Subject: 400 W servo motor to go with our 200 V drive

We sell drives and controllers to builders of packaging and labelling machines. We want an AC servo motor under our own name, made under contract at 100,000 a year.

It must give 400 W: 1.27 N m at 3000 rpm on 2.6 A, with peaks of 3.82 N m on 7.8 A and a top speed of 5000 rpm. Rotor inertia should stay under 0.35 kg cm². Belts and pinions load the shaft with 196 N across, halfway along its projecting end, and 68 N along it, either way. We expect 20,000 hours from the bearings at rated speed.

It fits the standard 60 mm servo face: 60 mm square flange, pilot 50 h7 and 3 high, four M5 bolts on a 70 mm circle with their heads on the motor's side, shaft 14 h6 projecting 30 mm, keyway 20 mm long for a 5 x 5 key. Behind the face we have 145 mm, and 15 mm above the body for the lead outlets. Mass: 1.8 kg at most.

It is bolted to an aluminium plate of at least 250 x 250 x 6 mm, in air up to 40 °C that nothing moves. Insulation is class B. The whole must reach IP40, and the body should also shed splashes. The axes are horizontal, so nothing need hold when power is off.

The drive reads a 2500-line optical encoder over three signal pairs at 5 V. After power-on these first carry the pole signals, then A, B and Z. Short leads end in 4-way and 9-way mini universal MATE-N-LOK plugs, and each must stand an 80 N pull.

We aim at a factory cost of 50 euros. The maker is a motor works with presses, lathes, machining centres, winding and balancing. It buys castings, forgings, extrusions, sintered parts, mouldings, rubber, boards, magnets and standard parts from the usual suppliers.

The designer's answer:

## What the ratings ask

Distances are in millimetres behind the mounting face.

- **Torque.** A rotor 28.2 across and 55.3 long has 34,500 mm³. Rated torque then needs a surface shear of 1.27 / (2 x 34.5e-6) = 18 kPa, and the peak three times that. This calls for rare-earth magnets and a small air gap.
- **Shaft load.** The bearings' middles lie at 9.5 and 91.8. With 196 N at -15, the rear one carries 196 x 24.5 / 82.3 = 58 N and the front one 254 N.
- **Heat.** Copper loss is 3 x 2.6² x 1.75 ohm = 35 W cold, about 47 W hot. With no moving air, it must leave mainly through the flange into the plate.

## Fitting torque into 145 mm

| Choice | Taken | Alternative, and why it loses |
|---|---|---|
| Winding | 12 teeth, one coil each, 10 poles; bobbins stand 4.4 past the stack | Four-pole distributed winding: coils span 31 mm at radius 20, so their ends stand out about 15 mm. The motor grows to about 152 mm |
| Rotor | 28.2 across | 34 across, shorter for equal torque: the core's inertia rises by (34/28.2)², from 0.24 to 0.35 kg cm², which leaves nothing for the rest of the rotor |
| Stator iron | Star of teeth inside a yoke ring | One-piece sheet, wound through the slot mouths: a 2 mm needle lane takes a third of a slot 6.2 wide at mid-depth |
| Housing | Extruded | Die-cast: 1° of draft over 84.2 mm takes 1.5 mm from a wall that is 2.0 at the corner reliefs |
| Encoder | Module on the motor's own bearings | Complete encoder: two more bearings and a coupling, which work against the 50 euro aim |

## Stator: wound outside, closed afterwards

Coils are wound on bobbins in the open and slid over the teeth from outside. The yoke then closes over the tips, which key 0.5 mm into its notches. Bridges 0.35 wide hold the teeth together at the bore. They also short some magnet flux, so they are as narrow as the die cuts them.

Each coil has 42 turns of 0.53 wire, and four in series make a phase. A ring-shaped board joins them. Its three terminals stand 3.6 mm clear of the rear bracket.

The yoke is bonded into the housing against a shoulder, which gives the heat a short path. A 2 mm pin stops it turning.

## Rotor: low inertia, little cogging

Twenty loaf magnets lie between ribs in two rows. Twelve slots and ten poles cog every 6°, so the rows stand 3° apart and oppose each other. At 5000 rpm a 3.7 g magnet pulls with about 13 N on 186 mm² of glue, and glass tape backs the bond.

Brass rings close the core and give metal for balancing. Their fit is 0.022 to 0.051 mm tight, because brass outgrows the shaft by about 0.010 mm at 100 °C.

## Bearings: hold the front, float the rear

The 6202 in front is clamped by a retainer plate, with a collar and a circlip on its inner ring. An inward push of 68 N adds at most 23 N to each of three M2 screws. The 6000 behind floats on a 39 N wave washer, and its 26 mm ring passes through the 29 mm stator bore.

With 254 N across and 68 + 39 N along, the front bearing's equivalent load is about 0.36 kN. Its fatigue life is (7.65 / 0.36)³ = 9,600 million turns, or 53,000 hours at 3000 rpm.

## An encoder without bearings

A brass hub carries the glass disc on the shaft's tail. Lamp, sensor and board sit on one moulded carrier, built and tested on the bench. On the motor the hub is turned to match the poles, set to a 0.5 mm gap with a feeler, and clamped. Slots in the carrier give 4° of trim each way. At power-on the board's line driver stays open until a supervisor releases it. The selector then passes the pole signals, until a second, slower supervisor turns it to A, B and Z.

## Pieces, materials and processes

| Pieces | Material | Process | What it asks of the shape |
|---|---|---|---|
| Flange, bracket, encoder cover | A380 | die-cast, turned, drilled | 1° of draft or more, about 0.4 stock on machined faces |
| Housing | 6063-T6 | extruded, sawn, bored | one outline along its length |
| Star, yoke, rotor sheets | M270-35A | stamped, coated | punched corners R0.25 |
| Bobbins, caps | PBT-GF30 V0 | moulded | thin walls, draft |
| Encoder carrier | PPS-GF40 | moulded | gate on a flat |
| Seals | NBR | moulded | feet on the caps limit squeeze |
| Insulating films, nameplate | PET | die-cut | flat blanks |
| Shaft | C45 | turned, milled, ground | run-outs for the wheel |
| Balance rings, hub | brass C360 | turned | round |
| Retainer | DC01 | stamped, tapped, zinc plated | flat plate |
| Two boards | FR4 | etched | – |

Magnets, wire, bearings, disc, lamp, sensor, plugs, O-rings and screws are bought. Tooling for castings, sheets and mouldings is spread over 100,000 motors a year.

## Leads that hold when pulled

A sleeve is crimped on each jacket. Its square rim is keyed in a power cap, so the solder joints take neither pull nor twist. The phase wires drop through a window in the housing into forked terminals. The earth core has more slack than the phases, so it parts last. Rubber seals close round both leads, and O-rings seal the shields and the cover.

The encoder lead leaves through a second power cap, on the encoder cover. Facing forward, it would run into the first cap, so this one stands a quarter turn round and lays the lead flat across the body. Its nine wires drop through a window of their own. With both jackets 6.5 thick, one kind of cap, seal and sleeve serves both leads.

## Assembly and service

1. Build and varnish the stator, bond it into the housing, and add the film round its rear bore.
2. Fit the power lead and solder the phases from the open rear.
3. Shrink the front ring onto the shaft, bond on the core, press on the rear ring, add magnets and tape, and balance.
4. Fit retainer, bearings and circlip, then clamp the front bearing to the flange.
5. Screw on the rear bracket, and guide the rotor in from the front.
6. Fit the encoder, plug in its lead, set it under power, and close the cover.

For service, four screws free the cover while the bracket keeps its own four. A new encoder must be set to the poles again.

## Check against the brief

- **1.27 and 3.82 N m:** to be tested. I estimate 1.29 and 3.84 N m warm, a thin margin that the bridges' leakage could use up. It must be computed before release, and the stack lengthened if it does.
- **5000 rpm on 200 V:** to be tested. At an estimated 33 V per 1000 rpm with cold magnets, the back EMF is 165 V. The winding's inductive drop comes on top and must be worked out.
- **Inertia:** met, 0.31 of 0.35 kg cm²: core with magnets 0.24; balance rings, shaft ends, the bearings' inner rings, hub and disc 0.07.
- **Shaft loads:** met. Bending peaks near 17 MPa, at the run-out beside the rotor; even a notch factor of 4 gives 68, against about 250 for C45 in fatigue.
- **20,000 hours:** met for fatigue; grease life in the heat is to be tested.
- **Standard face:** met: pilot 49.975 to 50, shaft 13.989 to 14, keyway 5 wide and 20 long, holes 5.5 on a 70 circle. An M5 head of 8.5 clears the body's flats by 0.5 mm.
- **Length and outlets:** met. The motor is 130.7 of 145 mm long, and both outlets stand 12 of 15 mm high. A lead that left upward, even from a cap only 7.5 mm high, would have 15 - 7.5 = 7.5 mm to turn a jacket of 5.5 or more. The encoder lead therefore leaves sideways, with its top 8 mm above the body. Further out, both leads are drawn looping outside this room; routes within it must be drawn.
- **Mass:** met, 1.6 of 1.8 kg: stator 0.62, rotor 0.35, housing and shields 0.36, the rest 0.27.
- **Class B on the stated plate:** to be tested; estimate 103 to 114 °C.
- **IP40:** met at the shaft, where the gap is 0.25 mm against a 1 mm probe, and at the joints, which O-rings and seals close. The mated plugs' rating must be asked of their maker. Splash is to be tested; the shaft passage has no lip seal, and must get one if water enters.
- **No holding when off:** met; there is no brake.
- **Encoder signals and plugs:** the plugs are met. The signals are to be tested: the supervisors' delays must suit the drive. The board's copper and capacitors are not drawn.
- **80 N pull:** to be tested. The 4-way plug has no clamp: its contacts must be shown to hold, or a clamp added.
- **50 euros:** not costed; a priced parts list must settle it. The bearingless encoder, stamped sheets and near-net castings serve it.

Two points stay open with the encoder. It sits in the motor's heat, near 90 °C by estimate, for which lamp and sensor must be rated. Its disc also has 0.03 mm of play on the hub before gluing, and 0.015 mm off centre at the 14.5 mm track costs 0.06°, about 1.6 of the 10,000 counts in a turn; the buyer must say whether that suits.

design.py (build123d, millimetres) builds the pieces and their assembly, and ends with product, the parts list, where each made piece names the folder of its shop programs. Its other words: bodies: what moves as one, the first standing still; joins: how the copies of a body hold; joints: a tree, each at 0 in the pose drawn; flexible: thin and springy; cables: drawn only; order: each copy with the way it comes from, and how far; show: about six seconds of the product at work; stands: false if it is held, hung or bolted down; mounted: what a wall, door or bench holds; in_place: wound, tied or threaded where it sits; carries: the load of its use; yearly: how many are made in a year; spec: the ratings, loads, sizes and flows of such a product; drives: what moves each axis; tools: tool points with their payload; tolerances: datums, sizes and fits that matter, by piece. Part 1 of 2:

FILE: design.py
"""AC servo motor: 400 W, 200 V, 1.27 N m at 3000 rpm, 60 mm frame, 2500-line optical encoder.

Round pieces are built about their own Z, which runs from the shaft's tip to the encoder, with Y up.
A station (..._AT, ..._FRONT, ..._REAR) is a distance behind the mounting face.
"""

import math

from build123d import *


# Body
FRAME, LENGTH = 60, 130.7
FLAT, RELIEF_R, EDGE_R, ROOT_R = 40, 29.5, 2, 1.5  # four flats; the corners are relieved for the mounting bolts
HOUSING_FRONT, HOUSING_REAR, COVER_FRONT = 8.5, 92.7, 96.7
TIE = (17, 27)  # screws of both end shields, one beside each corner
COVER_TIE = (-16.4, 26.5)  # the cover's screws, on the other side of each corner
M2_CLEAR, M25_CLEAR, M3_CLEAR = 2.4, 2.9, 3.4
STOCK, DRAFT, LEAD_IN = 0.4, 1, 0.5  # machining stock on castings, degrees of draft, chamfer at seats
SPIGOT_PLAY = 0.03

# Front flange: pilot 50 h7 and four holes for M5 on a circle of 70, the standard face of a 60 mm servo
FLANGE_T, FLANGE_R = 7.5, 5
PILOT_D, PILOT_H = 49.99, 3
BOLT_CIRCLE, BOLT_HOLE, BOLT_CORE = 70, 5.5, 4.8
RECESS_R, RECESS_AT = 23.3, 2
BOSS_R, BOSS_AT, BOSS_WALL, BOSS_BORE = 17.6, -0.5, 1.8, 14.5
POCKET_W, POCKET_DEPTH = 6.8, 4.1
RETAINER_CIRCLE, RETAINER_FIRST = 41.5, 90  # midway across the recess's flat floor: drill and screw heads stay clear of both walls
WEB, RIB, RIM_R = 2.5, 2, 25
SPIGOT_H = 4

# Bearings: the front one is located, the rear one floats on a wave washer
FRONT_BORE, FRONT_OD, FRONT_W, FRONT_AT = 15, 35, 11, 4  # 6202
REAR_BORE, REAR_OD, REAR_W, REAR_AT = 10, 26, 8, 87.8  # 6000
FRONT_INNER_OD, REAR_INNER_OD = 21.4, 15.1
FRONT_SEAT, REAR_SEAT, JOURNAL_FIT = FRONT_OD, REAR_OD + 0.01, 0.005  # K6, H6 and k5
RETAINER_AT = FRONT_AT + FRONT_W
HUB_R, HUB_END = 20, RETAINER_AT - 0.15  # the retainer nips even an outer ring that is 0.12 narrow
SHOULDER_BORE = 31  # the flange bears on the outer ring only
RETAINER_T, RETAINER_BORE, RETAINER_OD, RETAINER_EAR = 2.66, 23, 41, 3.7  # its bore clears the inner ring, but stops at the balance ring
DOWEL_D, DOWEL_HOLE, DOWEL_L, DOWEL_GRIP, DOWEL_DRILL, DOWEL_ANGLES = 2, 2.1, 6, 4, 4.5, (30, 150)  # two pins locate and clock the retainer
WAVE_OD, WAVE_ID, WAVE_T, WAVE_GAP, WAVE_PRESS = 25.5, 20, 0.3, 1.2, 0.7  # 39 N; widths and heat take 0.4 of the 0.7 at worst
CLIP_GROOVE_D, CLIP_GROOVE_W, CLIP_T = 14.3, 1.1, 1  # DIN 471 for a 15 mm shaft

# Stator: a star of twelve teeth in a yoke ring
SLOTS, SHEET, SHEETS, STACK_FRONT = 12, 0.35, 158, 23.4
STACK = SHEET * SHEETS  # every stack is pressed, gauged and made up to this height within half a sheet
STACK_REAR = STACK_FRONT + STACK
STATOR_SEAT, STATOR_BORE, YOKE_ID, BOND = 55, 29, 50, 0.04
TOOTH_W, TOOTH_TIP, SHOE_W, SHOE_TOP, BRIDGE = 4.4, 25.5, 5.4, 15.4, SHEET  # the bridges short the magnets, so they are as narrow as a die cuts them
PUNCH_R = 0.25  # corner of the punches
STATOR_PIN_L, STATOR_PIN_AT, STATOR_PIN_TIP, YOKE_KEY_FLOOR = 4, 74.5, 26.9, 26.8  # a pin under the power cap keys the yoke to the housing
BOBBIN_WALL, BOBBIN_PLAY, BOBBIN_OUT, BOBBIN_END = 0.8, 0.05, 24.2, 4.4
STACK_PLAY = 0.2  # at each end of a bobbin's window, for half a sheet and the moulding's scatter
BOBBIN_IN = SHOE_TOP + BOBBIN_PLAY
PIN_D, PIN_PITCH, PIN_R, PIN_GRIP, PIN_PROUD = 0.8, 6.2, BOBBIN_OUT, 2.8, 0.6
PIN_NECK_D, PIN_NECK_L, PIN_NECK_FROM = 0.55, 0.6, 0.6  # keys the pin into the bobbin that is moulded round it
POST, POST_H, WRAP_H, WIRE_D = 2.4, 1.4, 0.6, 0.53
SEPARATOR_T, LINER_T, FILM_R = 0.25, 0.19, 0.5  # polyester insulating films and their corners
SEPARATOR_W, SEPARATOR_L, SEPARATOR_MIDDLE = 8.4, 63, 20.4
LINER_W, LINER_L = 6, 60  # shuts each slot toward the yoke and stands 2.35 past each end: over 3 mm from wire to iron
LINER_IN = math.sqrt((YOKE_ID - BOND) ** 2 - LINER_W ** 2) / 2 - LINER_T
FIRST_TOOTH = 60  # angle of the first coil of phase U
BOARD_T = 1.6
RING_OD, RING_ID, RING_HOLE = 52, 28.6, 1  # connection board
RING_AT = STACK_REAR + BOBBIN_END + POST_H
TERMINAL_R, TERMINAL_STEP = 19.8, 15  # 3 mm of air or more to the rear bracket
TERMINAL_D, TERMINAL_L, TERMINAL_FORK, TERMINAL_H, TERMINAL_PIN, TERMINAL_HOLE = 2.2, 3, 1, 1.9, 1.2, 1.4
WIRE_AT = RING_AT + BOARD_T + TERMINAL_H

# Rotor: ten poles, north and south in turn, in two rows that stand 3 degrees apart against cogging
POLES, SKEW, ROTOR_D = 10, 3, 28.2
CORE_FLAT, CORE_RIB_R, CORE_SEAT = 11.2, 12.3, 14
MAGNET_W, MAGNET_EDGE, MAGNET_L, TAPE_T = 6.8, 2.35, 27.4, 0.1  # two magnets are 0.5 shorter than the stack
MAGNET_RISE = ROTOR_D / 2 - TAPE_T - CORE_FLAT - BOND / 2 - MAGNET_EDGE
CROWN_R = (MAGNET_W ** 2 / 4 + MAGNET_RISE ** 2) / (2 * MAGNET_RISE)
CORE_KEY_W, CORE_KEY_FLOOR = 4, 5.6
BALANCE_D, BALANCE_T, PRESS = 27, 3, 0.045  # 14 H7/x6: the brass rings stay tight on a hot rotor

# Shaft: 14 h6 with a keyway for a 5 x 5 key, DIN 6885
SHAFT_D, SHAFT_OUT, TIP_CHAMFER = 13.995, 30, 0.8
KEY_W, KEY_DEPTH, KEY_L = 5, 3, 20
CENTRE_D, CENTRE_DEPTH = 2.5, 4
JOURNAL_FRONT, COLLAR_D = 1.7, 18
COLLAR_REAR = STACK_FRONT - BALANCE_T
SEAT_REAR, SHOULDER_D = 82.5, 13
NECK_D, NECK_AT, TAIL_D, TAIL_AT, TAIL_END = 8, 96.3, 5.99, 100.5, 117
UNDERCUT_W, UNDERCUT_DEPTH, STEP_CHAMFER = 0.9, 0.2, 0.3

# Housing
HOUSING_L = HOUSING_REAR - HOUSING_FRONT
REAR_BORE_D, EXTRUDED_BORE = 54, 52.5
TIE_THREAD, TIE_DRILL = 9, 11
SEAT_UNDERCUT = 0.1  # clears the boring tool's nose at the stator's shoulder
JOINT_CORD, JOINT_GROOVE_W, JOINT_GROOVE_DEPTH = 1, 1.2, 0.8  # O-rings on both shields' spigots, squeezed by a fifth
WINDOW_W, WINDOW_L = 14, 3.4  # way of the phase wires
EARTH_AT, EARTH_Y, EARTH_TURN = 74.5, 7.1, 142  # in a front corner of the power cap, with no core above the screw
WALL_LINER_AT, WALL_LINER_L, WALL_LINER_ANGLE = STACK_REAR + 0.1, 11, 359.4  # film between the coils' bare pins and the rear bore
WALL_LINER_R = (REAR_BORE_D - BOND) / 2
WALL_NOTCH_ANGLE, WALL_NOTCH_L = 27, 2.6  # lets the phase wires in, and laps the window's edge
LABEL_L, LABEL_W, LABEL_R, LABEL_T, LABEL_FRONT = 41, 23, 2, 0.1, 43

# Rear bracket; its sizes run from the face that lies on the housing
BRACKET_T = COVER_FRONT - HOUSING_REAR
BRACKET_SPIGOT_H, BRACKET_HUB_R, BRACKET_HUB_END = 2.8, 15, -5.4
BRACKET_FLOOR = REAR_AT + REAR_W + WAVE_GAP - HOUSING_REAR
ENCODER_SEAT, ENCODER_SEAT_D, BRACKET_RIM, BRACKET_BORE = 6.5, 48, 8.6, 8.6
ORING_ID, ORING_CORD, ORING_GROOVE_D, ORING_GROOVE_W, ORING_FROM = 51, 1.5, 51.6, 2, 5
CARRIER_SCREW_R, CARRIER_BOSS_FROM = 21.3, 1

# Encoder cover; its sizes run from its mouth
COVER_L = LENGTH - COVER_FRONT
COVER_DRAFT, COVER_EDGE = 1.5, 1
COVER_BORE, COVER_BORE_L, COVER_END = 54, 5.5, 2.2
HEAD_POCKET_L, HEAD_POCKET, HEAD_POCKET_R = 5, (12.8, 23.6), 28.8  # room for the heads of the bracket's screws
COVER_SEAT, SEAT_POCKET = 28.5, (-12.4, 22.3)  # seats of the cover's own screws

# Encoder: a module that is built and tested on the bench. Its hub slides and turns on the shaft's tail until two set screws clamp it
CARRIER_AT = HOUSING_REAR + ENCODER_SEAT
CARRIER_D, CARRIER_BASE, CARRIER_BORE, CARRIER_H = 47.8, 1.8, 10, 10.1
GATE_FLAT = CARRIER_D / 2 - 0.8  # a flat on the rim keeps the gate's vestige, 0.5 at most, off the bracket's bore
CARRIER_WALL_R, CARRIER_WALL, TRIM_ANGLE = 17.2, 1.5, 4
GAUGE_W, GAUGE_DEPTH = 14, 2.1  # the wall is open round the sensor and its solder joints, and lets a feeler in
BOARD_SCREW_R, BOARD_SCREW_FIRST, BOARD_BOSS, BOARD_PILOT, BOARD_SCREW_HOLE = 19.6, 30, 4.8, 1.75, 2.4
PEG_D, PEG_HOLE, PEG_R, PEG_ANGLES = 1.3, 1.4, 17.95, (220, 320)
ENCODER_BOARD_D, ENCODER_BOARD_BORE, NOTCH_W, NOTCH_R = 45, 13, 6, 21.6
ENCODER_BOARD_AT = CARRIER_AT + CARRIER_H
SENSOR_W, SENSOR_T = 5, 0.9
DISC_D, DISC_BORE, DISC_T, DISC_GAP, TRACK_R = 33, 12, 0.76, 0.5, 14.5
DISC_AT = ENCODER_BOARD_AT - SENSOR_T - DISC_GAP - DISC_T
DISC_HUB_D, DISC_HUB_L, DISC_HUB_BORE, DISC_FLANGE_D, DISC_FLANGE_T = 11.97, 15.5, 6, 18, 1.2
DISC_SEAT, SET_SCREW_Z, SET_SCREW_ANGLES = 5.4, 13, (90, 180)  # from the hub's front; the set screws stand clear behind the board
DISC_HUB_AT = DISC_AT - DISC_SEAT
LAMP_D, LAMP_RIM, LAMP_SEAT, LAMP_H, TOWER_D, TOWER_H = 4.7, 5.4, 2.5, 3.6, 7.8, 6.9  # TO-46 can
LAMP_LEG_R, LAMP_LEG_PITCH, LAMP_LEG_D, LAMP_HOLE = 20.5, 2.54, 0.45, 0.7
LAMP_SOCKET_H, LAMP_SOCKET_MOUTH, LAMP_SOCKET_TAIL, LAMP_PLUGGED = 4.2, 1.3, 0.5, 2.8
SOCKET_Y, SOCKET_WAYS, SOCKET_PITCH, SOCKET_H, INNER_PLUG_H = -11.5, 9, 1.25, 4.2, 7.3  # JST GH
SOCKET_W, LATCH_W, LATCH_T, BARB, BARB_AT = 4.25, 3, 0.5, 0.4, 3
DRIVER, SELECTOR, SUPERVISOR = (6, 9.9, 1.75), (6.4, 5, 1.1), (2.8, 2.9, 1.2)  # packages behind the board, low enough to clear the hub's screws
CHIP_X, SUPERVISOR_Y = 12, 9

# Power cap; its sizes run from the line of its screws, X to the rear and Z up
CAP_AT, CAP_H, CAP_EDGE = 80.7, 12, 0.6
CAP_FOOT, CAP_TOP = (-11.7, 10.6, 12.3), (-11.2, 9.5, 10.6)  # front, rear, half width
CAP_SCREW_Y, CAP_SEAT, CAP_POCKET_W = 8.3, 8.2, 6.6
POWER_D, POWER_H, CAP_SLOT_W = 6.5, 5.3, 8
CAP_WALL, CAP_BOSS, CAP_STUD, SKIRT, SKIRT_H = 1.8, 6.2, 4.5, 0.8, 0.8
BUSH_WALL, BUSH_L = 0.8, 2.9  # lines the wire window
# Sleeves are crimped to a hexagon on both jackets, for 100 N and 0.25 N m; their square rims take pull, push and twist
RELIEF_L, RELIEF_WALL, CRIMP = 5, 0.5, 0.8
POWER_RIM, RIM_T, RIM_CORNER, RIM_PLAY = 10.4, 0.8, 1.7, 0.1
STOP_L, STOP_T, STOP_FROM, STOP_PLAY = 4.2, 1, 4, 0.2  # two ribs behind the power lead's rim
LUG_D, LUG_W, LUG_T, LUG_REACH, LUG_BARREL_D, LUG_BARREL_L, TOOTHED_T = 6, 2.4, 0.8, 6.2, 2.2, 2.4, 0.4  # earth lug and its washer
SEAL_T, GROMMET_L, GRIP = 1, 2, 0.3  # a seal's free thickness
GROMMET_AT = CAP_FOOT[0] + 0.3
RELIEF_AT = GROMMET_AT + GROMMET_L

# Outlet of the encoder lead: a second power cap, on the encoder cover
OUTLET_AT = 117  # the cap stands between the cover's screw pockets
ENCODER_D = POWER_D  # one kind of cap, seal and sleeve serves both leads

# Plugs of the leads: mini universal MATE-N-LOK
WAY_PITCH, PLUG_BODY_L, PLUG_NOSE_L = 4.14, 12, 10
CLAMP_W, CLAMP_H, CLAMP_NECK, CLAMP_L, CLAMP_SCREW_Y, CLAMP_SCREW_X, CLAMP_LAP = 19, 17.5, 12, 20, 6, -14, 3
POWER_PLUG_SPOT, ENCODER_PLUG_SPOT = (54, 46), (104, 64)
CORE_D, SIGNAL_D = 1.4, 0.9  # 0.5 mm2 in ETFE, and the signal wires

BASE = (Align.CENTER, Align.CENTER, Align.MIN)


def polar(radius, degrees):
    return radius * math.cos(math.radians(degrees)), radius * math.sin(math.radians(degrees))


def lean(height, degrees=DRAFT):
    """How far a drafted wall moves over its height."""
    return height * math.tan(math.radians(degrees))


def pinwheel(x, y):
    """A point and its three copies, each a quarter turn further."""
    return [(x, y), (-y, x), (-x, -y), (y, -x)]


BOLTS = pinwheel(*polar(BOLT_CIRCLE / 2, 45))
RETAINER_SCREWS = [polar(RETAINER_CIRCLE / 2, RETAINER_FIRST + 120 * k) for k in range(3)]
RETAINER_PINS = [polar(RETAINER_CIRCLE / 2, angle) for angle in DOWEL_ANGLES]
CARRIER_SCREWS = [(CARRIER_SCREW_R, 0), (-CARRIER_SCREW_R, 0)]
BOARD_SCREWS = [polar(BOARD_SCREW_R, BOARD_SCREW_FIRST + 120 * k) for k in range(3)]
PEGS = [polar(PEG_R, angle) for angle in PEG_ANGLES]
LAMP_LEGS = [(side * LAMP_LEG_PITCH / 2, LAMP_LEG_R) for side in (-1, 1)]
TEETH = [FIRST_TOOTH + k * 360 / SLOTS for k in range(SLOTS)]
COIL_PINS = [(Rot(0, 0, angle) * Pos(PIN_R, side * PIN_PITCH / 2)).position for angle in TEETH for side in (-1, 1)]  # start, finish
TERMINALS = [polar(TERMINAL_R, 90 - k * TERMINAL_STEP) for k in (0, 1, -1)]  # U, V, W
CAP_SCREWS = [(0, CAP_SCREW_Y), (0, -CAP_SCREW_Y)]
# The second power cap's seat on the cover's sloping top, in the cover's coordinates: X to the rear, Z outward
OUTLET_PLANE = Plane(origin=(0, FRAME / 2 - lean(OUTLET_AT - COVER_FRONT + STOCK, COVER_DRAFT), OUTLET_AT - COVER_FRONT),
                     x_dir=(0, -lean(1, COVER_DRAFT), 1), z_dir=(0, 1, lean(1, COVER_DRAFT)))


def outline(points, plane=Plane.XY):
    """A closed sketch through points; a third number rounds that corner."""
    with BuildSketch(plane) as sketch:
        with BuildLine():
            Polyline(*[p[:2] for p in points], close=True)
        make_face()
        for u, v, *radius in points:
            if radius:
                fillet(sketch.vertices().sort_by_distance((u, v))[0], radius[0])
    return sketch.sketch


def section(points):
    """The half section of a round piece, from (radius, z) points."""
    return outline(points, Plane.XZ)


def quarters(sketch):
    """A sketch and its three copies about Z."""
    return [face.rotate(Axis.Z, 90 * k) for k in range(4) for face in sketch.faces()]


def u_shape(plane, width, reach):
    """A slot with its round end on the plane's origin, open toward the plane's Y."""
    with BuildSketch(plane) as sketch:
        Circle(width / 2)
        Rectangle(width, reach, align=(Align.CENTER, Align.MIN))
    return sketch.sketch


def body_outline(z=0):
    """The outline that housing, bracket and cover share."""
    with BuildSketch(Plane.XY.offset(z)) as sketch:
        Rectangle(FRAME, FLAT)
        Rectangle(FLAT, FRAME)
        Circle(RELIEF_R)
        corners = sketch.vertices()
        fillet([v for v in corners if math.hypot(v.X, v.Y) > RELIEF_R + 1], EDGE_R)
        fillet([v for v in sketch.vertices() if math.hypot(v.X, v.Y) < RELIEF_R + 0.1], ROOT_R)
    return sketch.sketch


def drilled(d, depth, thread=0, thread_depth=0, point=140):
    """Section of a blind hole that runs to -Z; its thread is drawn at the major diameter."""
    mouth = [(thread / 2, 0), (thread / 2, -thread_depth), (d / 2, -thread_depth)] if thread else [(d / 2, 0)]
    return section([(0, 0), *mouth, (d / 2, -depth), (0, -depth - lean(d / 2, 90 - point / 2))])


def blind_hole(*sizes, **more):
    with BuildPart() as hole:
        revolve(drilled(*sizes, **more), Axis.Z)
    return hole.part


# ---------------------------------------------------------------- end shields, housing and cover

def flange_plate():
    """The square plate of the front flange, with its draft and its stock on both faces."""
    with BuildPart() as plate:
        with BuildSketch(Plane.XY.offset(-STOCK)):
            RectangleRounded(FRAME, FRAME, FLANGE_R)
        extrude(amount=HOUSING_FRONT + 2 * STOCK, taper=DRAFT)
    return plate.part


def flange_pockets():
    """Counterbores of the four flange screws, open to the edge."""
    with BuildPart() as pockets:
        floor = u_shape(Plane(origin=(*TIE, POCKET_DEPTH), x_dir=(-1, 0, 0), z_dir=(0, 0, -1)), POCKET_W - 0.3, POCKET_W)
        extrude(quarters(floor), amount=POCKET_DEPTH + STOCK, dir=(0, 0, -1), taper=-2 * DRAFT)
    return pockets.part


def bays(z, inner, outer, first, bosses, boss_r, depth):
    """Six cored bays between a shield's hub and rim, which leave ribs and screw bosses standing"""
    with BuildPart() as cores:
        with BuildSketch(Plane.XY.offset(z)) as mouth:
            Circle(outer)
            Circle(inner, mode=Mode.SUBTRACT)
            with PolarLocations((inner + outer) / 2, 6, first):
                Rectangle(outer, RIB, mode=Mode.SUBTRACT)
            with Locations(*bosses):
                Circle(boss_r, mode=Mode.SUBTRACT)
            fillet(mouth.vertices(), 1)
        extrude(amount=depth, taper=2 * DRAFT)
        fillet(cores.edges().group_by(Axis.Z)[0 if depth < 0 else -1], 0.6)
    return cores.part


def flange_casting():
    """The front flange as it leaves the die."""
    seat, spigot, back = FRONT_SEAT / 2 - STOCK, STATOR_SEAT / 2 + STOCK, HOUSING_FRONT + STOCK
    rim_end, boss_back, hub_end = HOUSING_FRONT + SPIGOT_H, BOSS_AT + BOSS_WALL, HUB_END + STOCK
    with BuildPart() as casting:
        add(flange_plate())
        with BuildSketch(Plane.XY.offset(FLANGE_T)):  # the corners end 1 mm short of the housing
            Rectangle(2 * FRAME, 2 * FRAME)
            add(body_outline(), mode=Mode.SUBTRACT)
        extrude(amount=2, mode=Mode.SUBTRACT)
        Cylinder(RIM_R + 1, 4 * FLANGE_T, mode=Mode.SUBTRACT)
        revolve(section([
            (BOSS_BORE / 2 - STOCK, BOSS_AT), (BOSS_R - 0.2, BOSS_AT, 1), (BOSS_R + 0.2, RECESS_AT, 0.8),
            (RECESS_R, RECESS_AT, 0.3), (RECESS_R + 0.2, -PILOT_H - STOCK), (PILOT_D / 2 + STOCK, -PILOT_H - STOCK),
            (PILOT_D / 2 + STOCK + 0.1, -STOCK, 0.5), (spigot + 1, -STOCK), (spigot + 1, back), (spigot + 0.1, back, 0.5),
            (spigot, rim_end), (HUB_R + 0.1, rim_end), (HUB_R, hub_end), (seat, hub_end), (seat - 0.35, FRONT_AT + STOCK, 0.5),
            (SHOULDER_BORE / 2, FRONT_AT + STOCK), (SHOULDER_BORE / 2 - 0.2, boss_back, 0.8), (BOSS_BORE / 2 - STOCK + 0.1, boss_back),
        ]), Axis.Z)
        add(bays(rim_end, HUB_R + 0.1, RIM_R + 0.4, RETAINER_FIRST, RETAINER_SCREWS + RETAINER_PINS, 2.8, RECESS_AT + WEB - rim_end), mode=Mode.SUBTRACT)
        with BuildSketch(Plane.XY.offset(rim_end)):  # the bosses of the retainer's screws and pins rise with the hub
            with Locations(*RETAINER_SCREWS, *RETAINER_PINS):
                Circle(2.7)
        extrude(amount=hub_end - rim_end, taper=2 * DRAFT)
        add(flange_pockets(), mode=Mode.SUBTRACT)
        with BuildSketch(Plane.XY.offset(-STOCK)):
            with Locations(*BOLTS):
                Circle(BOLT_CORE / 2)
        extrude(amount=FLANGE_T + STOCK, taper=2 * DRAFT, mode=Mode.SUBTRACT)
    return casting.part


# Turned contours, as (radius, z) from the free end inward
FLANGE_PILOT = [(PILOT_D / 2 - 0.4, -PILOT_H), (PILOT_D / 2, 0.4 - PILOT_H), (PILOT_D / 2, 0)]
FLANGE_SPIGOT = [((STATOR_SEAT - SPIGOT_PLAY) / 2 - LEAD_IN, HOUSING_FRONT + SPIGOT_H),
                 ((STATOR_SEAT - SPIGOT_PLAY) / 2, HOUSING_FRONT + SPIGOT_H - LEAD_IN), ((STATOR_SEAT - SPIGOT_PLAY) / 2, HOUSING_FRONT)]
FLANGE_SEAT = [(FRONT_SEAT / 2 + LEAD_IN, HUB_END), (FRONT_SEAT / 2, HUB_END - LEAD_IN), (FRONT_SEAT / 2, FRONT_AT)]


def make_front_flange():
    pin_hole = blind_hole(DOWEL_D, DOWEL_DRILL, point=118)
    with BuildPart() as flange:
        add(flange_casting())
        revolve(section([(RECESS_R - 1, -PILOT_H), *FLANGE_PILOT, (FRAME, 0), (FRAME, -5), (RECESS_R - 1, -5)]), Axis.Z, mode=Mode.SUBTRACT)
        revolve(section([*FLANGE_SPIGOT, (FRAME, HOUSING_FRONT), (FRAME, HUB_END + 1), (0, HUB_END + 1), (0, FRONT_AT), *FLANGE_SEAT[::-1],
                         (FLANGE_SPIGOT[0][0], HUB_END)]), Axis.Z, mode=Mode.SUBTRACT)
        Hole(BOSS_BORE / 2)
        for spots, d in ((BOLTS, BOLT_HOLE), (pinwheel(*TIE), M3_CLEAR), (RETAINER_SCREWS, M2_CLEAR)):
            with Locations(*spots):
                Hole(d / 2)
        with Locations(*[(x, y, HUB_END) for x, y in RETAINER_PINS]):
            add(pin_hole, mode=Mode.SUBTRACT)
    return flange.part


def housing_mouth(bore, end, inward):
    """An O-ring's groove and a lead-in at one end of the housing, from that end inward."""
    r, floor = bore / 2, end + inward * JOINT_GROOVE_DEPTH
    return [(r + JOINT_GROOVE_W, end), (r + JOINT_GROOVE_W, floor), (r + STEP_CHAMFER, floor), (r, floor + inward * STEP_CHAMFER)]


STATOR_SHOULDER = STACK_REAR - HOUSING_FRONT
HOUSING_BORE = [*housing_mouth(STATOR_SEAT, 0, 1), (STATOR_SEAT / 2, STATOR_SHOULDER - 2), (STATOR_SEAT / 2 + SEAT_UNDERCUT, STATOR_SHOULDER - 1),
                (STATOR_SEAT / 2 + SEAT_UNDERCUT, STATOR_SHOULDER), (REAR_BORE_D / 2, STATOR_SHOULDER)]
REAR_MOUTH = housing_mouth(REAR_BORE_D, HOUSING_L, -1)


def make_housing():
    top = Plane(origin=(0, FRAME / 2, -HOUSING_FRONT), x_dir=(0, 0, 1), z_dir=(0, 1, 0))  # X along the stations
    tie_hole = blind_hole(2.5, TIE_DRILL, 3, TIE_THREAD)
    with BuildPart() as housing:
        extrude(body_outline(), amount=HOUSING_L)
        revolve(section([(0, 0), *HOUSING_BORE, *REAR_MOUTH[::-1], (0, HOUSING_L)]), Axis.Z, mode=Mode.SUBTRACT)
        with Locations(*[Pos(x, y, 0) * Rot(180, 0, 0) for x, y in pinwheel(*TIE)],
                       *[Pos(x, y, HOUSING_L) for x, y in pinwheel(*TIE) + pinwheel(*COVER_TIE)]):
            add(tie_hole, mode=Mode.SUBTRACT)
        with BuildSketch(top):  # under the power cap: wire window, earth screw, stator pin and cap screws
            with Locations((WIRE_AT, 0)):
                SlotOverall(WINDOW_W, WINDOW_L, rotation=90)
            with Locations((EARTH_AT, EARTH_Y)):
                Circle(3 / 2)
            with Locations((STATOR_PIN_AT, 0)):
                Circle(DOWEL_D / 2)
            with Locations(*[(CAP_AT + x, y) for x, y in CAP_SCREWS]):
                Circle(2.5 / 2)
        extrude(amount=-8, mode=Mode.SUBTRACT)
    return housing.part


def bracket_casting():
    """The rear bracket as it leaves the die."""
    seat, front, rear = REAR_SEAT / 2 - STOCK, REAR_BORE_D / 2 + STOCK, COVER_BORE / 2 + STOCK
    rim, bore = ENCODER_SEAT_D / 2, BRACKET_BORE / 2 - STOCK
    with BuildPart() as casting:
        extrude(body_outline(-STOCK), amount=BRACKET_T + 2 * STOCK, taper=DRAFT)
        Cylinder(rim + 2, 4 * BRACKET_T, mode=Mode.SUBTRACT)
        revolve(section([
            (bore, BRACKET_FLOOR - STOCK), (seat - 0.3, BRACKET_FLOOR - STOCK, 0.5), (seat, BRACKET_HUB_END), (BRACKET_HUB_R, BRACKET_HUB_END),
            (BRACKET_HUB_R + 0.25, CARRIER_BOSS_FROM, 0.5), (rim + 0.2, CARRIER_BOSS_FROM, 0.5), (rim + 0.4, -BRACKET_SPIGOT_H), (front, -BRACKET_SPIGOT_H),
            (front + 0.1, -STOCK, 0.5), (rear + 1, -STOCK), (rear + 1, BRACKET_T + STOCK), (rear + 0.15, BRACKET_T + STOCK, 0.5), (rear, BRACKET_RIM),
            (rim - STOCK, BRACKET_RIM), (rim - STOCK - 0.1, ENCODER_SEAT + STOCK, 0.5), (bore - 0.15, ENCODER_SEAT + STOCK),
        ]), Axis.Z)
        add(bays(CARRIER_BOSS_FROM, BRACKET_HUB_R + 0.9, rim - 0.4, 0, CARRIER_SCREWS, 2.9, BRACKET_FLOOR - CARRIER_BOSS_FROM), mode=Mode.SUBTRACT)
    return casting.part


BRACKET_SPIGOT = [((REAR_BORE_D - SPIGOT_PLAY) / 2 - LEAD_IN, -BRACKET_SPIGOT_H),
                  ((REAR_BORE_D - SPIGOT_PLAY) / 2, LEAD_IN - BRACKET_SPIGOT_H), ((REAR_BORE_D - SPIGOT_PLAY) / 2, 0)]
BRACKET_SEAT = [(REAR_SEAT / 2 + LEAD_IN, BRACKET_HUB_END), (REAR_SEAT / 2, BRACKET_HUB_END + LEAD_IN), (REAR_SEAT / 2, BRACKET_FLOOR)]
COVER_SPIGOT = [(COVER_BORE / 2 - 0.05 - LEAD_IN, BRACKET_RIM), (COVER_BORE / 2 - 0.05, BRACKET_RIM - LEAD_IN), (COVER_BORE / 2 - 0.05, BRACKET_T)]
CARRIER_SEAT = [(ENCODER_SEAT_D / 2 + LEAD_IN, BRACKET_RIM), (ENCODER_SEAT_D / 2, BRACKET_RIM - LEAD_IN), (ENCODER_SEAT_D / 2, ENCODER_SEAT)]


def make_rear_bracket():
    with BuildPart() as bracket:
        add(bracket_casting())
        revolve(section([*BRACKET_SPIGOT, (FRAME, 0), (FRAME, -BRACKET_SPIGOT_H)]), Axis.Z, mode=Mode.SUBTRACT)
        revolve(section([(0, BRACKET_HUB_END), *BRACKET_SEAT, (0, BRACKET_FLOOR)]), Axis.Z, mode=Mode.SUBTRACT)
        revolve(section([*COVER_SPIGOT, (FRAME, BRACKET_T), (FRAME, BRACKET_RIM)]), Axis.Z, mode=Mode.SUBTRACT)
        revolve(section([(0, BRACKET_RIM), *CARRIER_SEAT, (0, ENCODER_SEAT)]), Axis.Z, mode=Mode.SUBTRACT)
        with BuildSketch(Plane.XZ):
            with Locations((ORING_GROOVE_D / 2, ORING_FROM)):
                Rectangle(ORING_CORD, ORING_GROOVE_W, align=Align.MIN)
        revolve(axis=Axis.Z, mode=Mode.SUBTRACT)
        Hole(BRACKET_BORE / 2)
        for spots, d in ((pinwheel(*TIE) + pinwheel(*COVER_TIE), M3_CLEAR), (CARRIER_SCREWS, 2)):
            with Locations(*spots):
                Hole(d / 2)
    return bracket.part


def cover_skin():
    with BuildPart() as skin:
        extrude(body_outline(-STOCK), amount=COVER_L + STOCK, taper=COVER_DRAFT)
        fillet(skin.edges().group_by(Axis.Z)[-1], COVER_EDGE)
    return skin.part


def notch(corner, z, radius):
    """The floor of a notch in one lobe of the cover, from its inner corner outward."""
    x, y = corner
    far = math.copysign(FLAT / 2 + 2, x)
    return outline([(x, y, radius), (far, y), (far, FRAME), (x, FRAME)], Plane.XY.offset(z))


def head_pockets():
    with BuildSketch(Plane.XY.offset(HEAD_POCKET_L)) as floor:
        add(notch(HEAD_POCKET, 0, 1))
        Circle(HEAD_POCKET_R, mode=Mode.SUBTRACT)
        fillet(floor.vertices().sort_by_distance((HEAD_POCKET[0], HEAD_POCKET_R - 3))[0], 1.5)
    with BuildPart() as pockets:
        extrude(quarters(floor.sketch), amount=HEAD_POCKET_L + STOCK, dir=(0, 0, -1), taper=-COVER_DRAFT)
    return pockets.part


def seat_pockets(wall=0):
    """The notches of the cover's screws, or those with a wall round them."""
    x, y = SEAT_POCKET
    with BuildPart() as pockets:
        floor = notch((x + wall, y - wall), COVER_SEAT - wall, 2 + wall)
        extrude(quarters(floor), amount=COVER_L - COVER_SEAT + wall + 1, dir=(0, 0, 1), taper=-2 * COVER_DRAFT)
    return pockets.part


def cover_room():
    """The hollow of the encoder cover."""
    mouth, floor = COVER_BORE / 2 - 0.3, COVER_L - COVER_END
    with BuildPart() as room:
        revolve(section([(0, -STOCK), (mouth, -STOCK), (mouth - lean(floor + STOCK, COVER_DRAFT), floor, 1.5), (0, floor)]), Axis.Z)
        add(seat_pockets(COVER_END), mode=Mode.SUBTRACT)
    return room.part


def cover_casting():
    """The encoder cover as it leaves the die."""
    with BuildPart() as casting:
        add(cover_skin())
        add(cover_room(), mode=Mode.SUBTRACT)
        add(head_pockets(), mode=Mode.SUBTRACT)
        add(seat_pockets(), mode=Mode.SUBTRACT)
    return casting.part


COVER_MOUTH = [(COVER_BORE / 2 + 0.35, 0), (COVER_BORE / 2, 1), (COVER_BORE / 2, COVER_BORE_L)]  # 20 degrees lead the O-ring in


def make_encoder_cover():
    with BuildPart() as cover:
        add(cover_casting())
        revolve(section([(0, -1), (FRAME, -1), (FRAME, 0), *COVER_MOUTH, (0, COVER_BORE_L)]), Axis.Z, mode=Mode.SUBTRACT)
        with Locations(*pinwheel(*COVER_TIE)):
            Hole(M3_CLEAR / 2)
        with BuildSketch(OUTLET_PLANE.offset(1)):  # under the second power cap, a quarter turn round: wire window and cap screws
            with Locations((0, CAP_AT - WIRE_AT)):
                SlotOverall(WINDOW_W, WINDOW_L)
            with Locations(*[(y, x) for x, y in CAP_SCREWS]):
                Circle(2.5 / 2)
        extrude(amount=-10, mode=Mode.SUBTRACT)
    return cover.part


def make_nameplate():
    with BuildPart() as label:
        with BuildSketch():
            RectangleRounded(LABEL_L, LABEL_W, LABEL_R)
        extrude(amount=LABEL_T)
    return label.part


def retainer_outline():
    with BuildSketch() as sketch:
        Circle(RETAINER_OD / 2)
        with Locations(*RETAINER_SCREWS, *RETAINER_PINS):
            Circle(RETAINER_EAR)
        fillet([v for v in sketch.vertices() if abs(v.Y) > 0.1 and abs(math.hypot(v.X, v.Y) - RETAINER_OD / 2) < 0.01], 2)
    return sketch.sketch


def make_bearing_retainer():
    with BuildPart() as plate:
        extrude(retainer_outline(), amount=RETAINER_T)
        Hole(RETAINER_BORE / 2)
        with Locations(*RETAINER_SCREWS):
            Hole(2 / 2)
        with Locations(*RETAINER_PINS):
            Hole(DOWEL_HOLE / 2)
    return plate.part


# ---------------------------------------------------------------- stator

def star_outline():
    with BuildSketch() as sketch:
        Circle(STATOR_BORE / 2 + BRIDGE)
        with PolarLocations(0, SLOTS):
            Rectangle(SHOE_TOP, SHOE_W, align=(Align.MIN, Align.CENTER))
            Rectangle(TOOTH_TIP, TOOTH_W, align=(Align.MIN, Align.CENTER))
        fillet([v for v in sketch.vertices() if math.hypot(v.X, v.Y) > SHOE_TOP + 0.2 or math.hypot(v.X, v.Y) < SHOE_TOP], PUNCH_R)
    return sketch.sketch


def make_star_lamination():
    """Thin bridges tie the teeth together and close the bore."""
    with BuildPart() as lamination:
        extrude(star_outline(), amount=SHEET)
        Hole(STATOR_BORE / 2)
    return lamination.part


def yoke_outline():
    with BuildSketch() as sketch:
        Circle((STATOR_SEAT - BOND) / 2)
        with Locations((0, YOKE_KEY_FLOOR)):  # keyway of the stator pin
            RectangleRounded(DOWEL_HOLE, 2, PUNCH_R, align=(Align.CENTER, Align.MIN), mode=Mode.SUBTRACT)
    return sketch.sketch


def yoke_opening():
    with BuildSketch() as sketch:
        Circle(YOKE_ID / 2)
        with PolarLocations(0, SLOTS):
            Rectangle(TOOTH_TIP + BOND / 2, TOOTH_W + BOND, align=(Align.MIN, Align.CENTER))
        fillet(sketch.vertices(), PUNCH_R)
    return sketch.sketch


def make_yoke_lamination():
    """The teeth's tips key into its twelve notches."""
    with BuildPart() as lamination:
        extrude(yoke_outline(), amount=SHEET)
        extrude(yoke_opening(), amount=SHEET, mode=Mode.SUBTRACT)
    return lamination.part


def on_tooth(radius):
    """A plane across a tooth that points along X: its X runs across the tooth, its Y along the stack."""
    return Plane.YZ.offset(radius)


def coil_width(radius):
    """What a coil and its bobbin's cheeks may fill between two separators."""
    return 2 * (lean(radius, 180 / SLOTS) - SEPARATOR_T / 2 - 0.03)


WINDOW = (TOOTH_W + 2 * BOBBIN_PLAY, STACK + 2 * STACK_PLAY)
BARREL = (WINDOW[0] + 2 * BOBBIN_WALL, WINDOW[1] + 2 * BOBBIN_WALL)
BOBBIN_L = STACK + 2 * BOBBIN_END


def bobbin_window():
    with BuildPart() as window:
        with BuildSketch(on_tooth(BOBBIN_OUT)):
            Rectangle(*WINDOW)
        extrude(amount=BOBBIN_IN - BOBBIN_OUT, taper=-0.5)
    return window.part


def bobbin_pins():
    """The two pins as they stand in the bobbin's mould."""
    pin = make_coil_pin()
    with BuildPart() as pins:
        with Locations(*[(PIN_R, side * PIN_PITCH / 2, BOBBIN_L / 2 + POST_H - PIN_GRIP) for side in (-1, 1)]):
            add(pin)
    return pins.part


def make_bobbin():
    """Its origin is the middle of the stack on the motor's axis; its tooth points along X."""
    with BuildPart() as bobbin:
        with BuildSketch(on_tooth(BOBBIN_IN)):
            RectangleRounded(*BARREL, 1)
        extrude(amount=BOBBIN_OUT - BOBBIN_IN)
        for cheek in (BOBBIN_IN, BOBBIN_OUT - BOBBIN_WALL):  # both cheeks are as wide as the coil
            for radius in (cheek, cheek + BOBBIN_WALL):
                with BuildSketch(on_tooth(radius)):
                    RectangleRounded(coil_width(radius), BOBBIN_L, 1)
            loft(ruled=True)
        with BuildSketch():  # the slot liners lie on two bevels of the outer cheek
            RegularPolygon(LINER_IN - BOND / 2, SLOTS, major_radius=False)
        extrude(amount=BOBBIN_L, both=True, mode=Mode.INTERSECT)
        with Locations((PIN_R, 0, BOBBIN_L / 2 + POST_H - PIN_GRIP / 2 - 0.3)):  # holds the pins and carries the connection board
            Box(POST, PIN_PITCH + POST, PIN_GRIP + 0.6)
        with Locations(*[(PIN_R, side * PIN_PITCH / 2, BOBBIN_L / 2 + POST_H) for side in (-1, 1)]):  # room for the wire's wraps
            Box(POST, POST, 2 * WRAP_H, mode=Mode.SUBTRACT)
        with Locations((BOBBIN_OUT - BOBBIN_WALL, 0, BOBBIN_L / 2)):  # the wire's way stays clear
            Box(POST, coil_width(BOBBIN_OUT), PIN_GRIP, align=(Align.MAX, Align.CENTER, Align.MAX), mode=Mode.SUBTRACT)
        add(bobbin_window(), mode=Mode.SUBTRACT)
        add(bobbin_pins(), mode=Mode.SUBTRACT)
    return bobbin.part


def make_coil():
    """42 turns of 0.53 enamelled wire, layer-wound to the shape of the slot and drawn as one body"""
    with BuildPart() as coil:
        for radius in (BOBBIN_IN + BOBBIN_WALL, BOBBIN_OUT - BOBBIN_WALL):
            build = (coil_width(radius) - BARREL[0]) / 2
            with BuildSketch(on_tooth(radius)):
                RectangleRounded(coil_width(radius), BARREL[1] + 2 * build, 1 + build)
        loft(ruled=True)
        with BuildSketch(on_tooth(BOBBIN_IN)):
            RectangleRounded(*BARREL, 1)
        extrude(amount=BOBBIN_OUT - BOBBIN_IN, mode=Mode.SUBTRACT)
        top, tail = BOBBIN_L / 2 + POST_H - 0.05, POST / 2 + 0.4  # start and finish rise to their pins and are wrapped round them
        with Locations(*[(PIN_R - tail, side * PIN_PITCH / 2, top) for side in (-1, 1)]):
            Cylinder(WIRE_D / 2, 3, align=(Align.CENTER, Align.CENTER, Align.MAX))
        with BuildSketch(Plane.XY.offset(top)):
            with Locations(*[(PIN_R, side * PIN_PITCH / 2) for side in (-1, 1)]):
                Circle(PIN_D / 2 + WIRE_D)
                Rectangle(tail, WIRE_D - 0.1, align=(Align.MAX, Align.CENTER))
                Circle(PIN_D / 2 + 0.02, mode=Mode.SUBTRACT)
        extrude(amount=0.1 - WRAP_H)
    return coil.part


def make_coil_pin():
    with BuildPart() as pin:
        Cylinder(PIN_D / 2, PIN_GRIP + BOARD_T + PIN_PROUD, align=BASE)
        with BuildSketch(Plane.XZ):
            with Locations((PIN_NECK_D / 2, PIN_NECK_FROM)):
                Rectangle(PIN_D, PIN_NECK_L, align=Align.MIN)
        revolve(axis=Axis.Z, mode=Mode.SUBTRACT)
    return pin.part


def film_strip(width, length, thickness):
    with BuildPart() as strip:
        with BuildSketch():
            RectangleRounded(width, length, FILM_R)
        extrude(amount=thickness)
    return strip.part


def make_phase_separator():
    return film_strip(SEPARATOR_W, SEPARATOR_L, SEPARATOR_T)


def make_slot_liner():
    """Pushed in between the yoke and two bobbins' cheeks until it meets their pin posts, and varnished in."""
    return film_strip(LINER_W, LINER_L, LINER_T)


def make_wall_liner():
    """A strip rolled to the housing's rear bore; its seam lies between two pins, opposite the notch."""
    def film(start):
        return section([(WALL_LINER_R - LINER_T, start), (WALL_LINER_R, start), (WALL_LINER_R, WALL_LINER_L), (WALL_LINER_R - LINER_T, WALL_LINER_L)])
    with BuildPart() as liner:
        revolve(film(0), Axis.Z, WALL_LINER_ANGLE)
        revolve(film(WALL_LINER_L - WALL_NOTCH_L).rotate(Axis.Z, (WALL_LINER_ANGLE - WALL_NOTCH_ANGLE) / 2), Axis.Z, WALL_NOTCH_ANGLE, mode=Mode.SUBTRACT)
        fillet(liner.edges().sort_by(SortBy.LENGTH)[:8], FILM_R)
    return liner.part


def make_connection_board():
    with BuildPart() as board:
        Cylinder(RING_OD / 2, BOARD_T, align=BASE)
        Hole(RING_ID / 2)
        with Locations(*COIL_PINS):
            Hole(RING_HOLE / 2)
        with Locations(*TERMINALS):
            Hole(TERMINAL_HOLE / 2)
    return board.part


def make_phase_terminal():
    """A forked solder post: its pin is soldered while the board is loose, and the phase wire is soldered into the fork from the open rear."""
    with BuildPart() as terminal:
        Cylinder(TERMINAL_D / 2, TERMINAL_L, align=BASE)
        with Locations((0, 0, -BOARD_T - PIN_PROUD)):
            Cylinder(TERMINAL_PIN / 2, BOARD_T + PIN_PROUD, align=BASE)
        with Locations((0, 0, TERMINAL_H - TERMINAL_FORK / 2)):
            Box(TERMINAL_FORK, 2 * TERMINAL_D, TERMINAL_L, align=BASE, mode=Mode.SUBTRACT)
    return terminal.part


# ---------------------------------------------------------------- rotor

SEAT_D = CORE_SEAT + PRESS
FRONT_JOURNAL, REAR_JOURNAL = FRONT_BORE + JOURNAL_FIT, REAR_BORE + JOURNAL_FIT
# (diameter, from, to): the steps from the tip up to the collar, and from the tail up to the collar
FRONT_STEPS = [(SHAFT_D, -SHAFT_OUT, JOURNAL_FRONT), (FRONT_JOURNAL, JOURNAL_FRONT, RETAINER_AT)]
REAR_STEPS = [(TAIL_D, TAIL_END, TAIL_AT), (NECK_D, TAIL_AT, NECK_AT), (REAR_JOURNAL, NECK_AT, REAR_AT),
              (SHOULDER_D, REAR_AT, SEAT_REAR), (SEAT_D, SEAT_REAR, COLLAR_REAR)]
# (bottom diameter, from, width): the circlip's groove, and run-outs for the grinding wheel
FRONT_GROOVES = [(CLIP_GROOVE_D, FRONT_AT - CLIP_GROOVE_W, CLIP_GROOVE_W), (FRONT_BORE - 2 * UNDERCUT_DEPTH, RETAINER_AT - UNDERCUT_W, UNDERCUT_W)]
REAR_GROOVES = [(d - 2 * UNDERCUT_DEPTH, z, UNDERCUT_W) for d, z in ((DISC_HUB_BORE, TAIL_AT), (REAR_BORE, REAR_AT), (CORE_SEAT, COLLAR_REAR))]


def stepped(steps, first_chamfer):
    """The contour over steps that rise to the collar, each with a lead-in."""
    points = []
    for k, (d, start, end) in enumerate([*steps, (COLLAR_D, steps[-1][2], (RETAINER_AT + COLLAR_REAR) / 2)]):
        edge = STEP_CHAMFER if k else first_chamfer
        points += [(d / 2 - edge, start), (d / 2, start + math.copysign(edge, end - start)), (d / 2, end)]
    return points

def make_shaft():
    centre_hole = blind_hole(CENTRE_D, CENTRE_DEPTH, point=118)
    with BuildPart() as shaft:
        revolve(section([(0, -SHAFT_OUT), *stepped(FRONT_STEPS, TIP_CHAMFER)[:-1], *stepped(REAR_STEPS, STEP_CHAMFER)[-2::-1], (0, TAIL_END)]), Axis.Z)
        with BuildSketch(Plane.XZ):
            for d, start, width in FRONT_GROOVES + REAR_GROOVES:
                with Locations((d / 2, start)):
                    Rectangle(1, width, align=Align.MIN)
        revolve(axis=Axis.Z, mode=Mode.SUBTRACT)
        with Locations(Pos(0, 0, -SHAFT_OUT) * Rot(180, 0, 0), Pos(0, 0, TAIL_END)):
            add(centre_hole, mode=Mode.SUBTRACT)
        with BuildSketch(Plane.XZ.offset(SHAFT_D / 2 - KEY_DEPTH)):  # the output keyway runs out through the tip
            with Locations((0, -SHAFT_OUT)):
                SlotOverall(2 * KEY_L, KEY_W, rotation=90)
        extrude(amount=KEY_DEPTH + 1, mode=Mode.SUBTRACT)
        with BuildSketch(Plane.XZ.offset(CORE_KEY_FLOOR)):  # takes the tabs of the rotor's laminations
            SlotCenterPoint((0, (STACK_FRONT + REAR_AT) / 2), (0, STACK_FRONT), CORE_KEY_W)
        extrude(amount=2, mode=Mode.SUBTRACT)
    return shaft.part


POLE_ANGLES = [90 + SKEW / 2 + k * 360 / POLES for k in range(POLES)]


def rotor_outline():
    with BuildSketch() as sketch:
        Circle(CORE_RIB_R)
        with PolarLocations(CORE_FLAT, POLES, POLE_ANGLES[0]):
            Rectangle(3, MAGNET_W + 0.1, align=(Align.MIN, Align.CENTER), mode=Mode.SUBTRACT)
        fillet([v for v in sketch.vertices() if math.hypot(v.X, v.Y) > CORE_RIB_R - 0.01], PUNCH_R)
    return sketch.sketch


def rotor_opening():
    with BuildSketch() as sketch:
        Circle((SEAT_D + BOND) / 2)
        with Locations((0, -CORE_KEY_FLOOR - 0.15)):
            RectangleRounded(CORE_KEY_W - BOND, 3, PUNCH_R, align=(Align.CENTER, Align.MAX), mode=Mode.SUBTRACT)
    return sketch.sketch


def make_rotor_lamination():
    """The poles stand half the skew off the tab, so the rear half of the stack is simply turned over."""
    with BuildPart() as lamination:
        extrude(rotor_outline(), amount=SHEET)
        extrude(rotor_opening(), amount=SHEET, mode=Mode.SUBTRACT)
    return lamination.part


def make_magnet():
    """A loaf on the motor's axis, facing X."""
    foot, crown = CORE_FLAT + BOND / 2, ROTOR_D / 2 - TAPE_T
    with BuildPart() as magnet:
        with BuildSketch():
            with BuildLine():
                Polyline((foot + MAGNET_EDGE, MAGNET_W / 2), (foot, MAGNET_W / 2), (foot, -MAGNET_W / 2), (foot + MAGNET_EDGE, -MAGNET_W / 2))
                ThreePointArc((foot + MAGNET_EDGE, -MAGNET_W / 2), (crown, 0), (foot + MAGNET_EDGE, MAGNET_W / 2))
            make_face()
        extrude(amount=MAGNET_L / 2, both=True)
    return magnet.part


def ring(outside, bore, length, edge=0):
    with BuildPart() as piece:
        Cylinder(outside / 2, length, align=BASE)
        Hole(bore / 2)
        if edge:
            chamfer(piece.edges().filter_by(GeomType.CIRCLE), edge)
    return piece.part


def make_magnet_tape():
    """Wound taut over the crowns of one row of magnets, and cured."""
    with BuildPart() as tape:
        with BuildSketch():
            for grow, mode in ((TAPE_T, Mode.ADD), (0, Mode.SUBTRACT)):
                corner = (ROTOR_D / 2 - TAPE_T - CROWN_R) + (CROWN_R + grow) / math.cos(math.pi / POLES)
                add(outline([(*polar(corner, k * 360 / POLES), CROWN_R + grow) for k in range(POLES)]), mode=mode)
        extrude(amount=MAGNET_L / 2, both=True)
    return tape.part


def make_balance_ring():
    return ring(BALANCE_D, CORE_SEAT, BALANCE_T, STEP_CHAMFER)


def make_circlip():
    with BuildPart() as clip:
        with BuildSketch():
            with Locations((0, -0.5)):
                Circle(CLIP_GROOVE_D / 2 + 1.7)
            with Locations((-2.1, 8.7), (2.1, 8.7)):
                Circle(1.6)
                Circle(0.85, mode=Mode.SUBTRACT)
            Circle(CLIP_GROOVE_D / 2, mode=Mode.SUBTRACT)
            Rectangle(1.4, CLIP_GROOVE_D, align=(Align.CENTER, Align.MIN), mode=Mode.SUBTRACT)
        extrude(amount=CLIP_T)
    return clip.part


def make_wave_washer():
    """Three waves, drawn at their free height."""
    swing = (WAVE_GAP + WAVE_PRESS - WAVE_T) / 2
    rims = [Edge.make_spline([(*polar(d / 2, angle), swing * (1 + math.cos(math.radians(3 * angle)))) for angle in range(0, 360, 15)], periodic=True)
            for d in (WAVE_ID, WAVE_OD)]
    with BuildPart() as washer:
        add(Solid.extrude(Face.make_surface_from_curves(*rims), (0, 0, WAVE_T)))
    return washer.part


# ---------------------------------------------------------------- encoder

SET_SCREWS = [Rot(0, 0, angle) * Pos(0, 0, SET_SCREW_Z) * Rot(0, 90, 0) for angle in SET_SCREW_ANGLES]  # on the hub's axis, Z outward


def make_encoder_hub():
    """Off the motor it rests on the carrier's base, before the disc can touch the lamp's tower."""
    r, bore, flange, edge = DISC_HUB_D / 2, DISC_HUB_BORE / 2, DISC_FLANGE_D / 2, STEP_CHAMFER
    with BuildPart() as hub:
        revolve(section([
            (bore + edge, 0), (r, 0), (r, DISC_SEAT - DISC_FLANGE_T), (flange, DISC_SEAT - DISC_FLANGE_T), (flange, DISC_SEAT),
            (r, DISC_SEAT), (r, DISC_HUB_L - edge), (r - edge, DISC_HUB_L), (bore, DISC_HUB_L), (bore, edge),
        ]), Axis.Z)
        with Locations(*SET_SCREWS):
            Cylinder(3 / 2, DISC_HUB_D, align=BASE, mode=Mode.SUBTRACT)
    return hub.part


def make_code_disc():
    return ring(DISC_D, DISC_BORE, DISC_T, 0.15)


def carrier_underside():
    """Seat of the lamp, and the channel in which its legs run out."""
    with BuildPart() as room:
        with BuildSketch():
            with Locations((0, TRACK_R)):
                Circle(LAMP_RIM / 2 + 0.2)
                Rectangle(LAMP_LEG_PITCH + 1.4, LAMP_LEG_R - TRACK_R + 1.2, align=(Align.CENTER, Align.MIN))
        extrude(amount=LAMP_SEAT, taper=DRAFT)
    return room.part


def make_encoder_carrier():
    inner, outer, tall = CARRIER_WALL_R, CARRIER_WALL_R + CARRIER_WALL, CARRIER_H - CARRIER_BASE
    with BuildPart() as carrier:
        revolve(section([
            (CARRIER_BORE / 2, 0), (CARRIER_D / 2 - STEP_CHAMFER, 0), (CARRIER_D / 2, STEP_CHAMFER), (CARRIER_D / 2, CARRIER_BASE),
            (outer + lean(tall), CARRIER_BASE, 0.4), (outer, CARRIER_H), (inner, CARRIER_H), (inner - lean(tall), CARRIER_BASE, 0.5), (CARRIER_BORE / 2, CARRIER_BASE),
        ]), Axis.Z)
        split(bisect_by=Plane.XZ.offset(GATE_FLAT), keep=Keep.BOTTOM)
        with BuildSketch(Plane.XY.offset(CARRIER_H - GAUGE_DEPTH)):
            Rectangle(GAUGE_W, CARRIER_D / 2, align=(Align.CENTER, Align.MIN))
        extrude(amount=GAUGE_DEPTH, taper=-2 * DRAFT, mode=Mode.SUBTRACT)
        with BuildSketch(Plane.XY.offset(CARRIER_BASE)):
            with Locations(*BOARD_SCREWS):
                Circle(BOARD_BOSS / 2 + lean(tall))
        extrude(amount=tall, taper=DRAFT)
        with BuildSketch(Plane.XY.offset(CARRIER_BASE)):
            with Locations((0, TRACK_R)):
                Circle(TOWER_D / 2)
        extrude(amount=TOWER_H - CARRIER_BASE, taper=DRAFT)
        with Locations(*[(x, y, CARRIER_H) for x, y in PEGS]):
            Cylinder(PEG_D / 2, BOARD_T, align=BASE)
        chamfer(carrier.edges().group_by(Axis.Z)[-1], STEP_CHAMFER)
        with BuildSketch(Plane.XY.offset(CARRIER_H)):
            with Locations(*BOARD_SCREWS):
                Circle(BOARD_PILOT / 2 + 0.03)
        extrude(amount=-6, taper=0.5, mode=Mode.SUBTRACT)
        with BuildSketch(Plane.XY.offset(TOWER_H)):
            with Locations((0, TRACK_R)):
                Circle(LAMP_D / 2 + 0.07)
        extrude(amount=LAMP_SEAT - TOWER_H, taper=0.5, mode=Mode.SUBTRACT)
        add(carrier_underside(), mode=Mode.SUBTRACT)
        with BuildSketch():  # the hub sets the pole signals roughly; these slots trim them to the back EMF
            for middle in (0, 180):
                with BuildLine(mode=Mode.PRIVATE) as path:
                    CenterArc((0, 0), CARRIER_SCREW_R, middle - TRIM_ANGLE, 2 * TRIM_ANGLE)
                SlotArc(path.wire(), 2.2)
        extrude(amount=CARRIER_BASE, mode=Mode.SUBTRACT)
    return carrier.part


def encoder_board_outline():
    with BuildSketch() as sketch:
        Circle(ENCODER_BOARD_D / 2)
        with PolarLocations(NOTCH_R + NOTCH_W / 2, 2):  # a driver reaches the carrier's screws through these
            SlotCenterToCenter(NOTCH_W, NOTCH_W, mode=Mode.SUBTRACT)
    return sketch.sketch


def make_encoder_board():
    with BuildPart() as board:
        extrude(encoder_board_outline(), amount=BOARD_T)
        Hole(ENCODER_BOARD_BORE / 2)
        for spots, d in ((BOARD_SCREWS, BOARD_SCREW_HOLE), (PEGS, PEG_HOLE), (LAMP_LEGS, LAMP_HOLE)):
            with Locations(*spots):
                Hole(d / 2)
    return board.part


def make_encoder_lamp():
    """In the carrier's coordinates, with its legs formed and cropped for the socket under the board."""
    low, high = 1, CARRIER_H - LAMP_SOCKET_H + LAMP_PLUGGED
    with BuildPart() as lamp:
        with Locations((0, TRACK_R, LAMP_SEAT - 0.3)):
            Cylinder(LAMP_RIM / 2, 0.3, align=BASE)
            Cylinder(LAMP_D / 2, LAMP_H + 1, align=BASE)
        fillet(lamp.edges().sort_by(Axis.Z)[-1], 1.8)
        for x, y in LAMP_LEGS:
            with BuildLine() as leg:
                FilletPolyline((x, TRACK_R, LAMP_SEAT), (x, TRACK_R, low), (x, y, low), (x, y, high), radius=0.6)
            with BuildSketch(Plane(origin=(x, TRACK_R, LAMP_SEAT))):
                Circle(LAMP_LEG_D / 2)
            sweep(path=leg.wire())
    return lamp.part


def make_lamp_socket():
    """Hangs under the board with two funnels for the lamp's legs, so that the board lifts off and nothing is soldered near the disc."""
    ways = [(x, 0, -LAMP_SOCKET_H) for x, y in LAMP_LEGS]
    with BuildPart() as socket:
        with Locations((0, 0, -LAMP_SOCKET_H)):
            Box(2 * LAMP_LEG_PITCH, LAMP_LEG_PITCH, LAMP_SOCKET_H, align=BASE)
        with Locations(*ways):
            Cylinder(LAMP_SOCKET_TAIL / 2, LAMP_SOCKET_H + BOARD_T + PIN_PROUD, align=BASE)
            Cylinder(LAMP_LEG_D / 2, LAMP_PLUGGED + 0.8, align=BASE, mode=Mode.SUBTRACT)
            Cone(LAMP_SOCKET_MOUTH / 2, LAMP_LEG_D / 2, 0.6, align=BASE, mode=Mode.SUBTRACT)
    return socket.part


def make_encoder_sensor():
    with BuildPart() as chip:
        Box(SENSOR_W, SENSOR_W, SENSOR_T, align=BASE)
    return chip.part


def package(width, length, height):
    """A chip, drawn as one block over its leads."""
    with BuildPart() as block:
        Box(width, length, height, align=BASE)
    return block.part


INNER_PLUG = (SOCKET_WAYS * SOCKET_PITCH + 1.25, 3)


def inner_plug_outline(z, play):
    with BuildSketch(Plane.XY.offset(z)) as sketch:
        Rectangle(INNER_PLUG[0] + play, INNER_PLUG[1] + play)
        with Locations((0, INNER_PLUG[1] / 2)):  # the key
            Rectangle(5 + play, 0.6 + play)
    return sketch.sketch


def make_board_socket():
    with BuildPart() as socket:
        Box(INNER_PLUG[0] + 2, SOCKET_W, SOCKET_H, align=BASE)
        side = -SOCKET_W / 2
        extrude(outline([(side, BARB_AT), (side, SOCKET_H), (side - BARB, BARB_AT + 0.3), (side - BARB, BARB_AT)], Plane.YZ), amount=LATCH_W / 2, both=True)
        extrude(inner_plug_outline(1, 0.04), amount=SOCKET_H, mode=Mode.SUBTRACT)
    return socket.part


def make_board_plug():
    with BuildPart() as plug:
        extrude(inner_plug_outline(1, 0), amount=INNER_PLUG_H - 1)
        hook, arm, catch = -SOCKET_W / 2 - 0.05, -SOCKET_W / 2 - BARB - 0.05, BARB_AT - 0.05  # its latch reaches under the socket's barb
        extrude(outline([(0, INNER_PLUG_H), (arm - LATCH_T, INNER_PLUG_H), (arm - LATCH_T, catch - 1), (arm, catch - 1), (hook, catch - 0.3), (hook, catch),
                         (arm, catch), (arm, INNER_PLUG_H - LATCH_T), (0, INNER_PLUG_H - LATCH_T)], Plane.YZ), amount=LATCH_W / 2, both=True)
    return plug.part
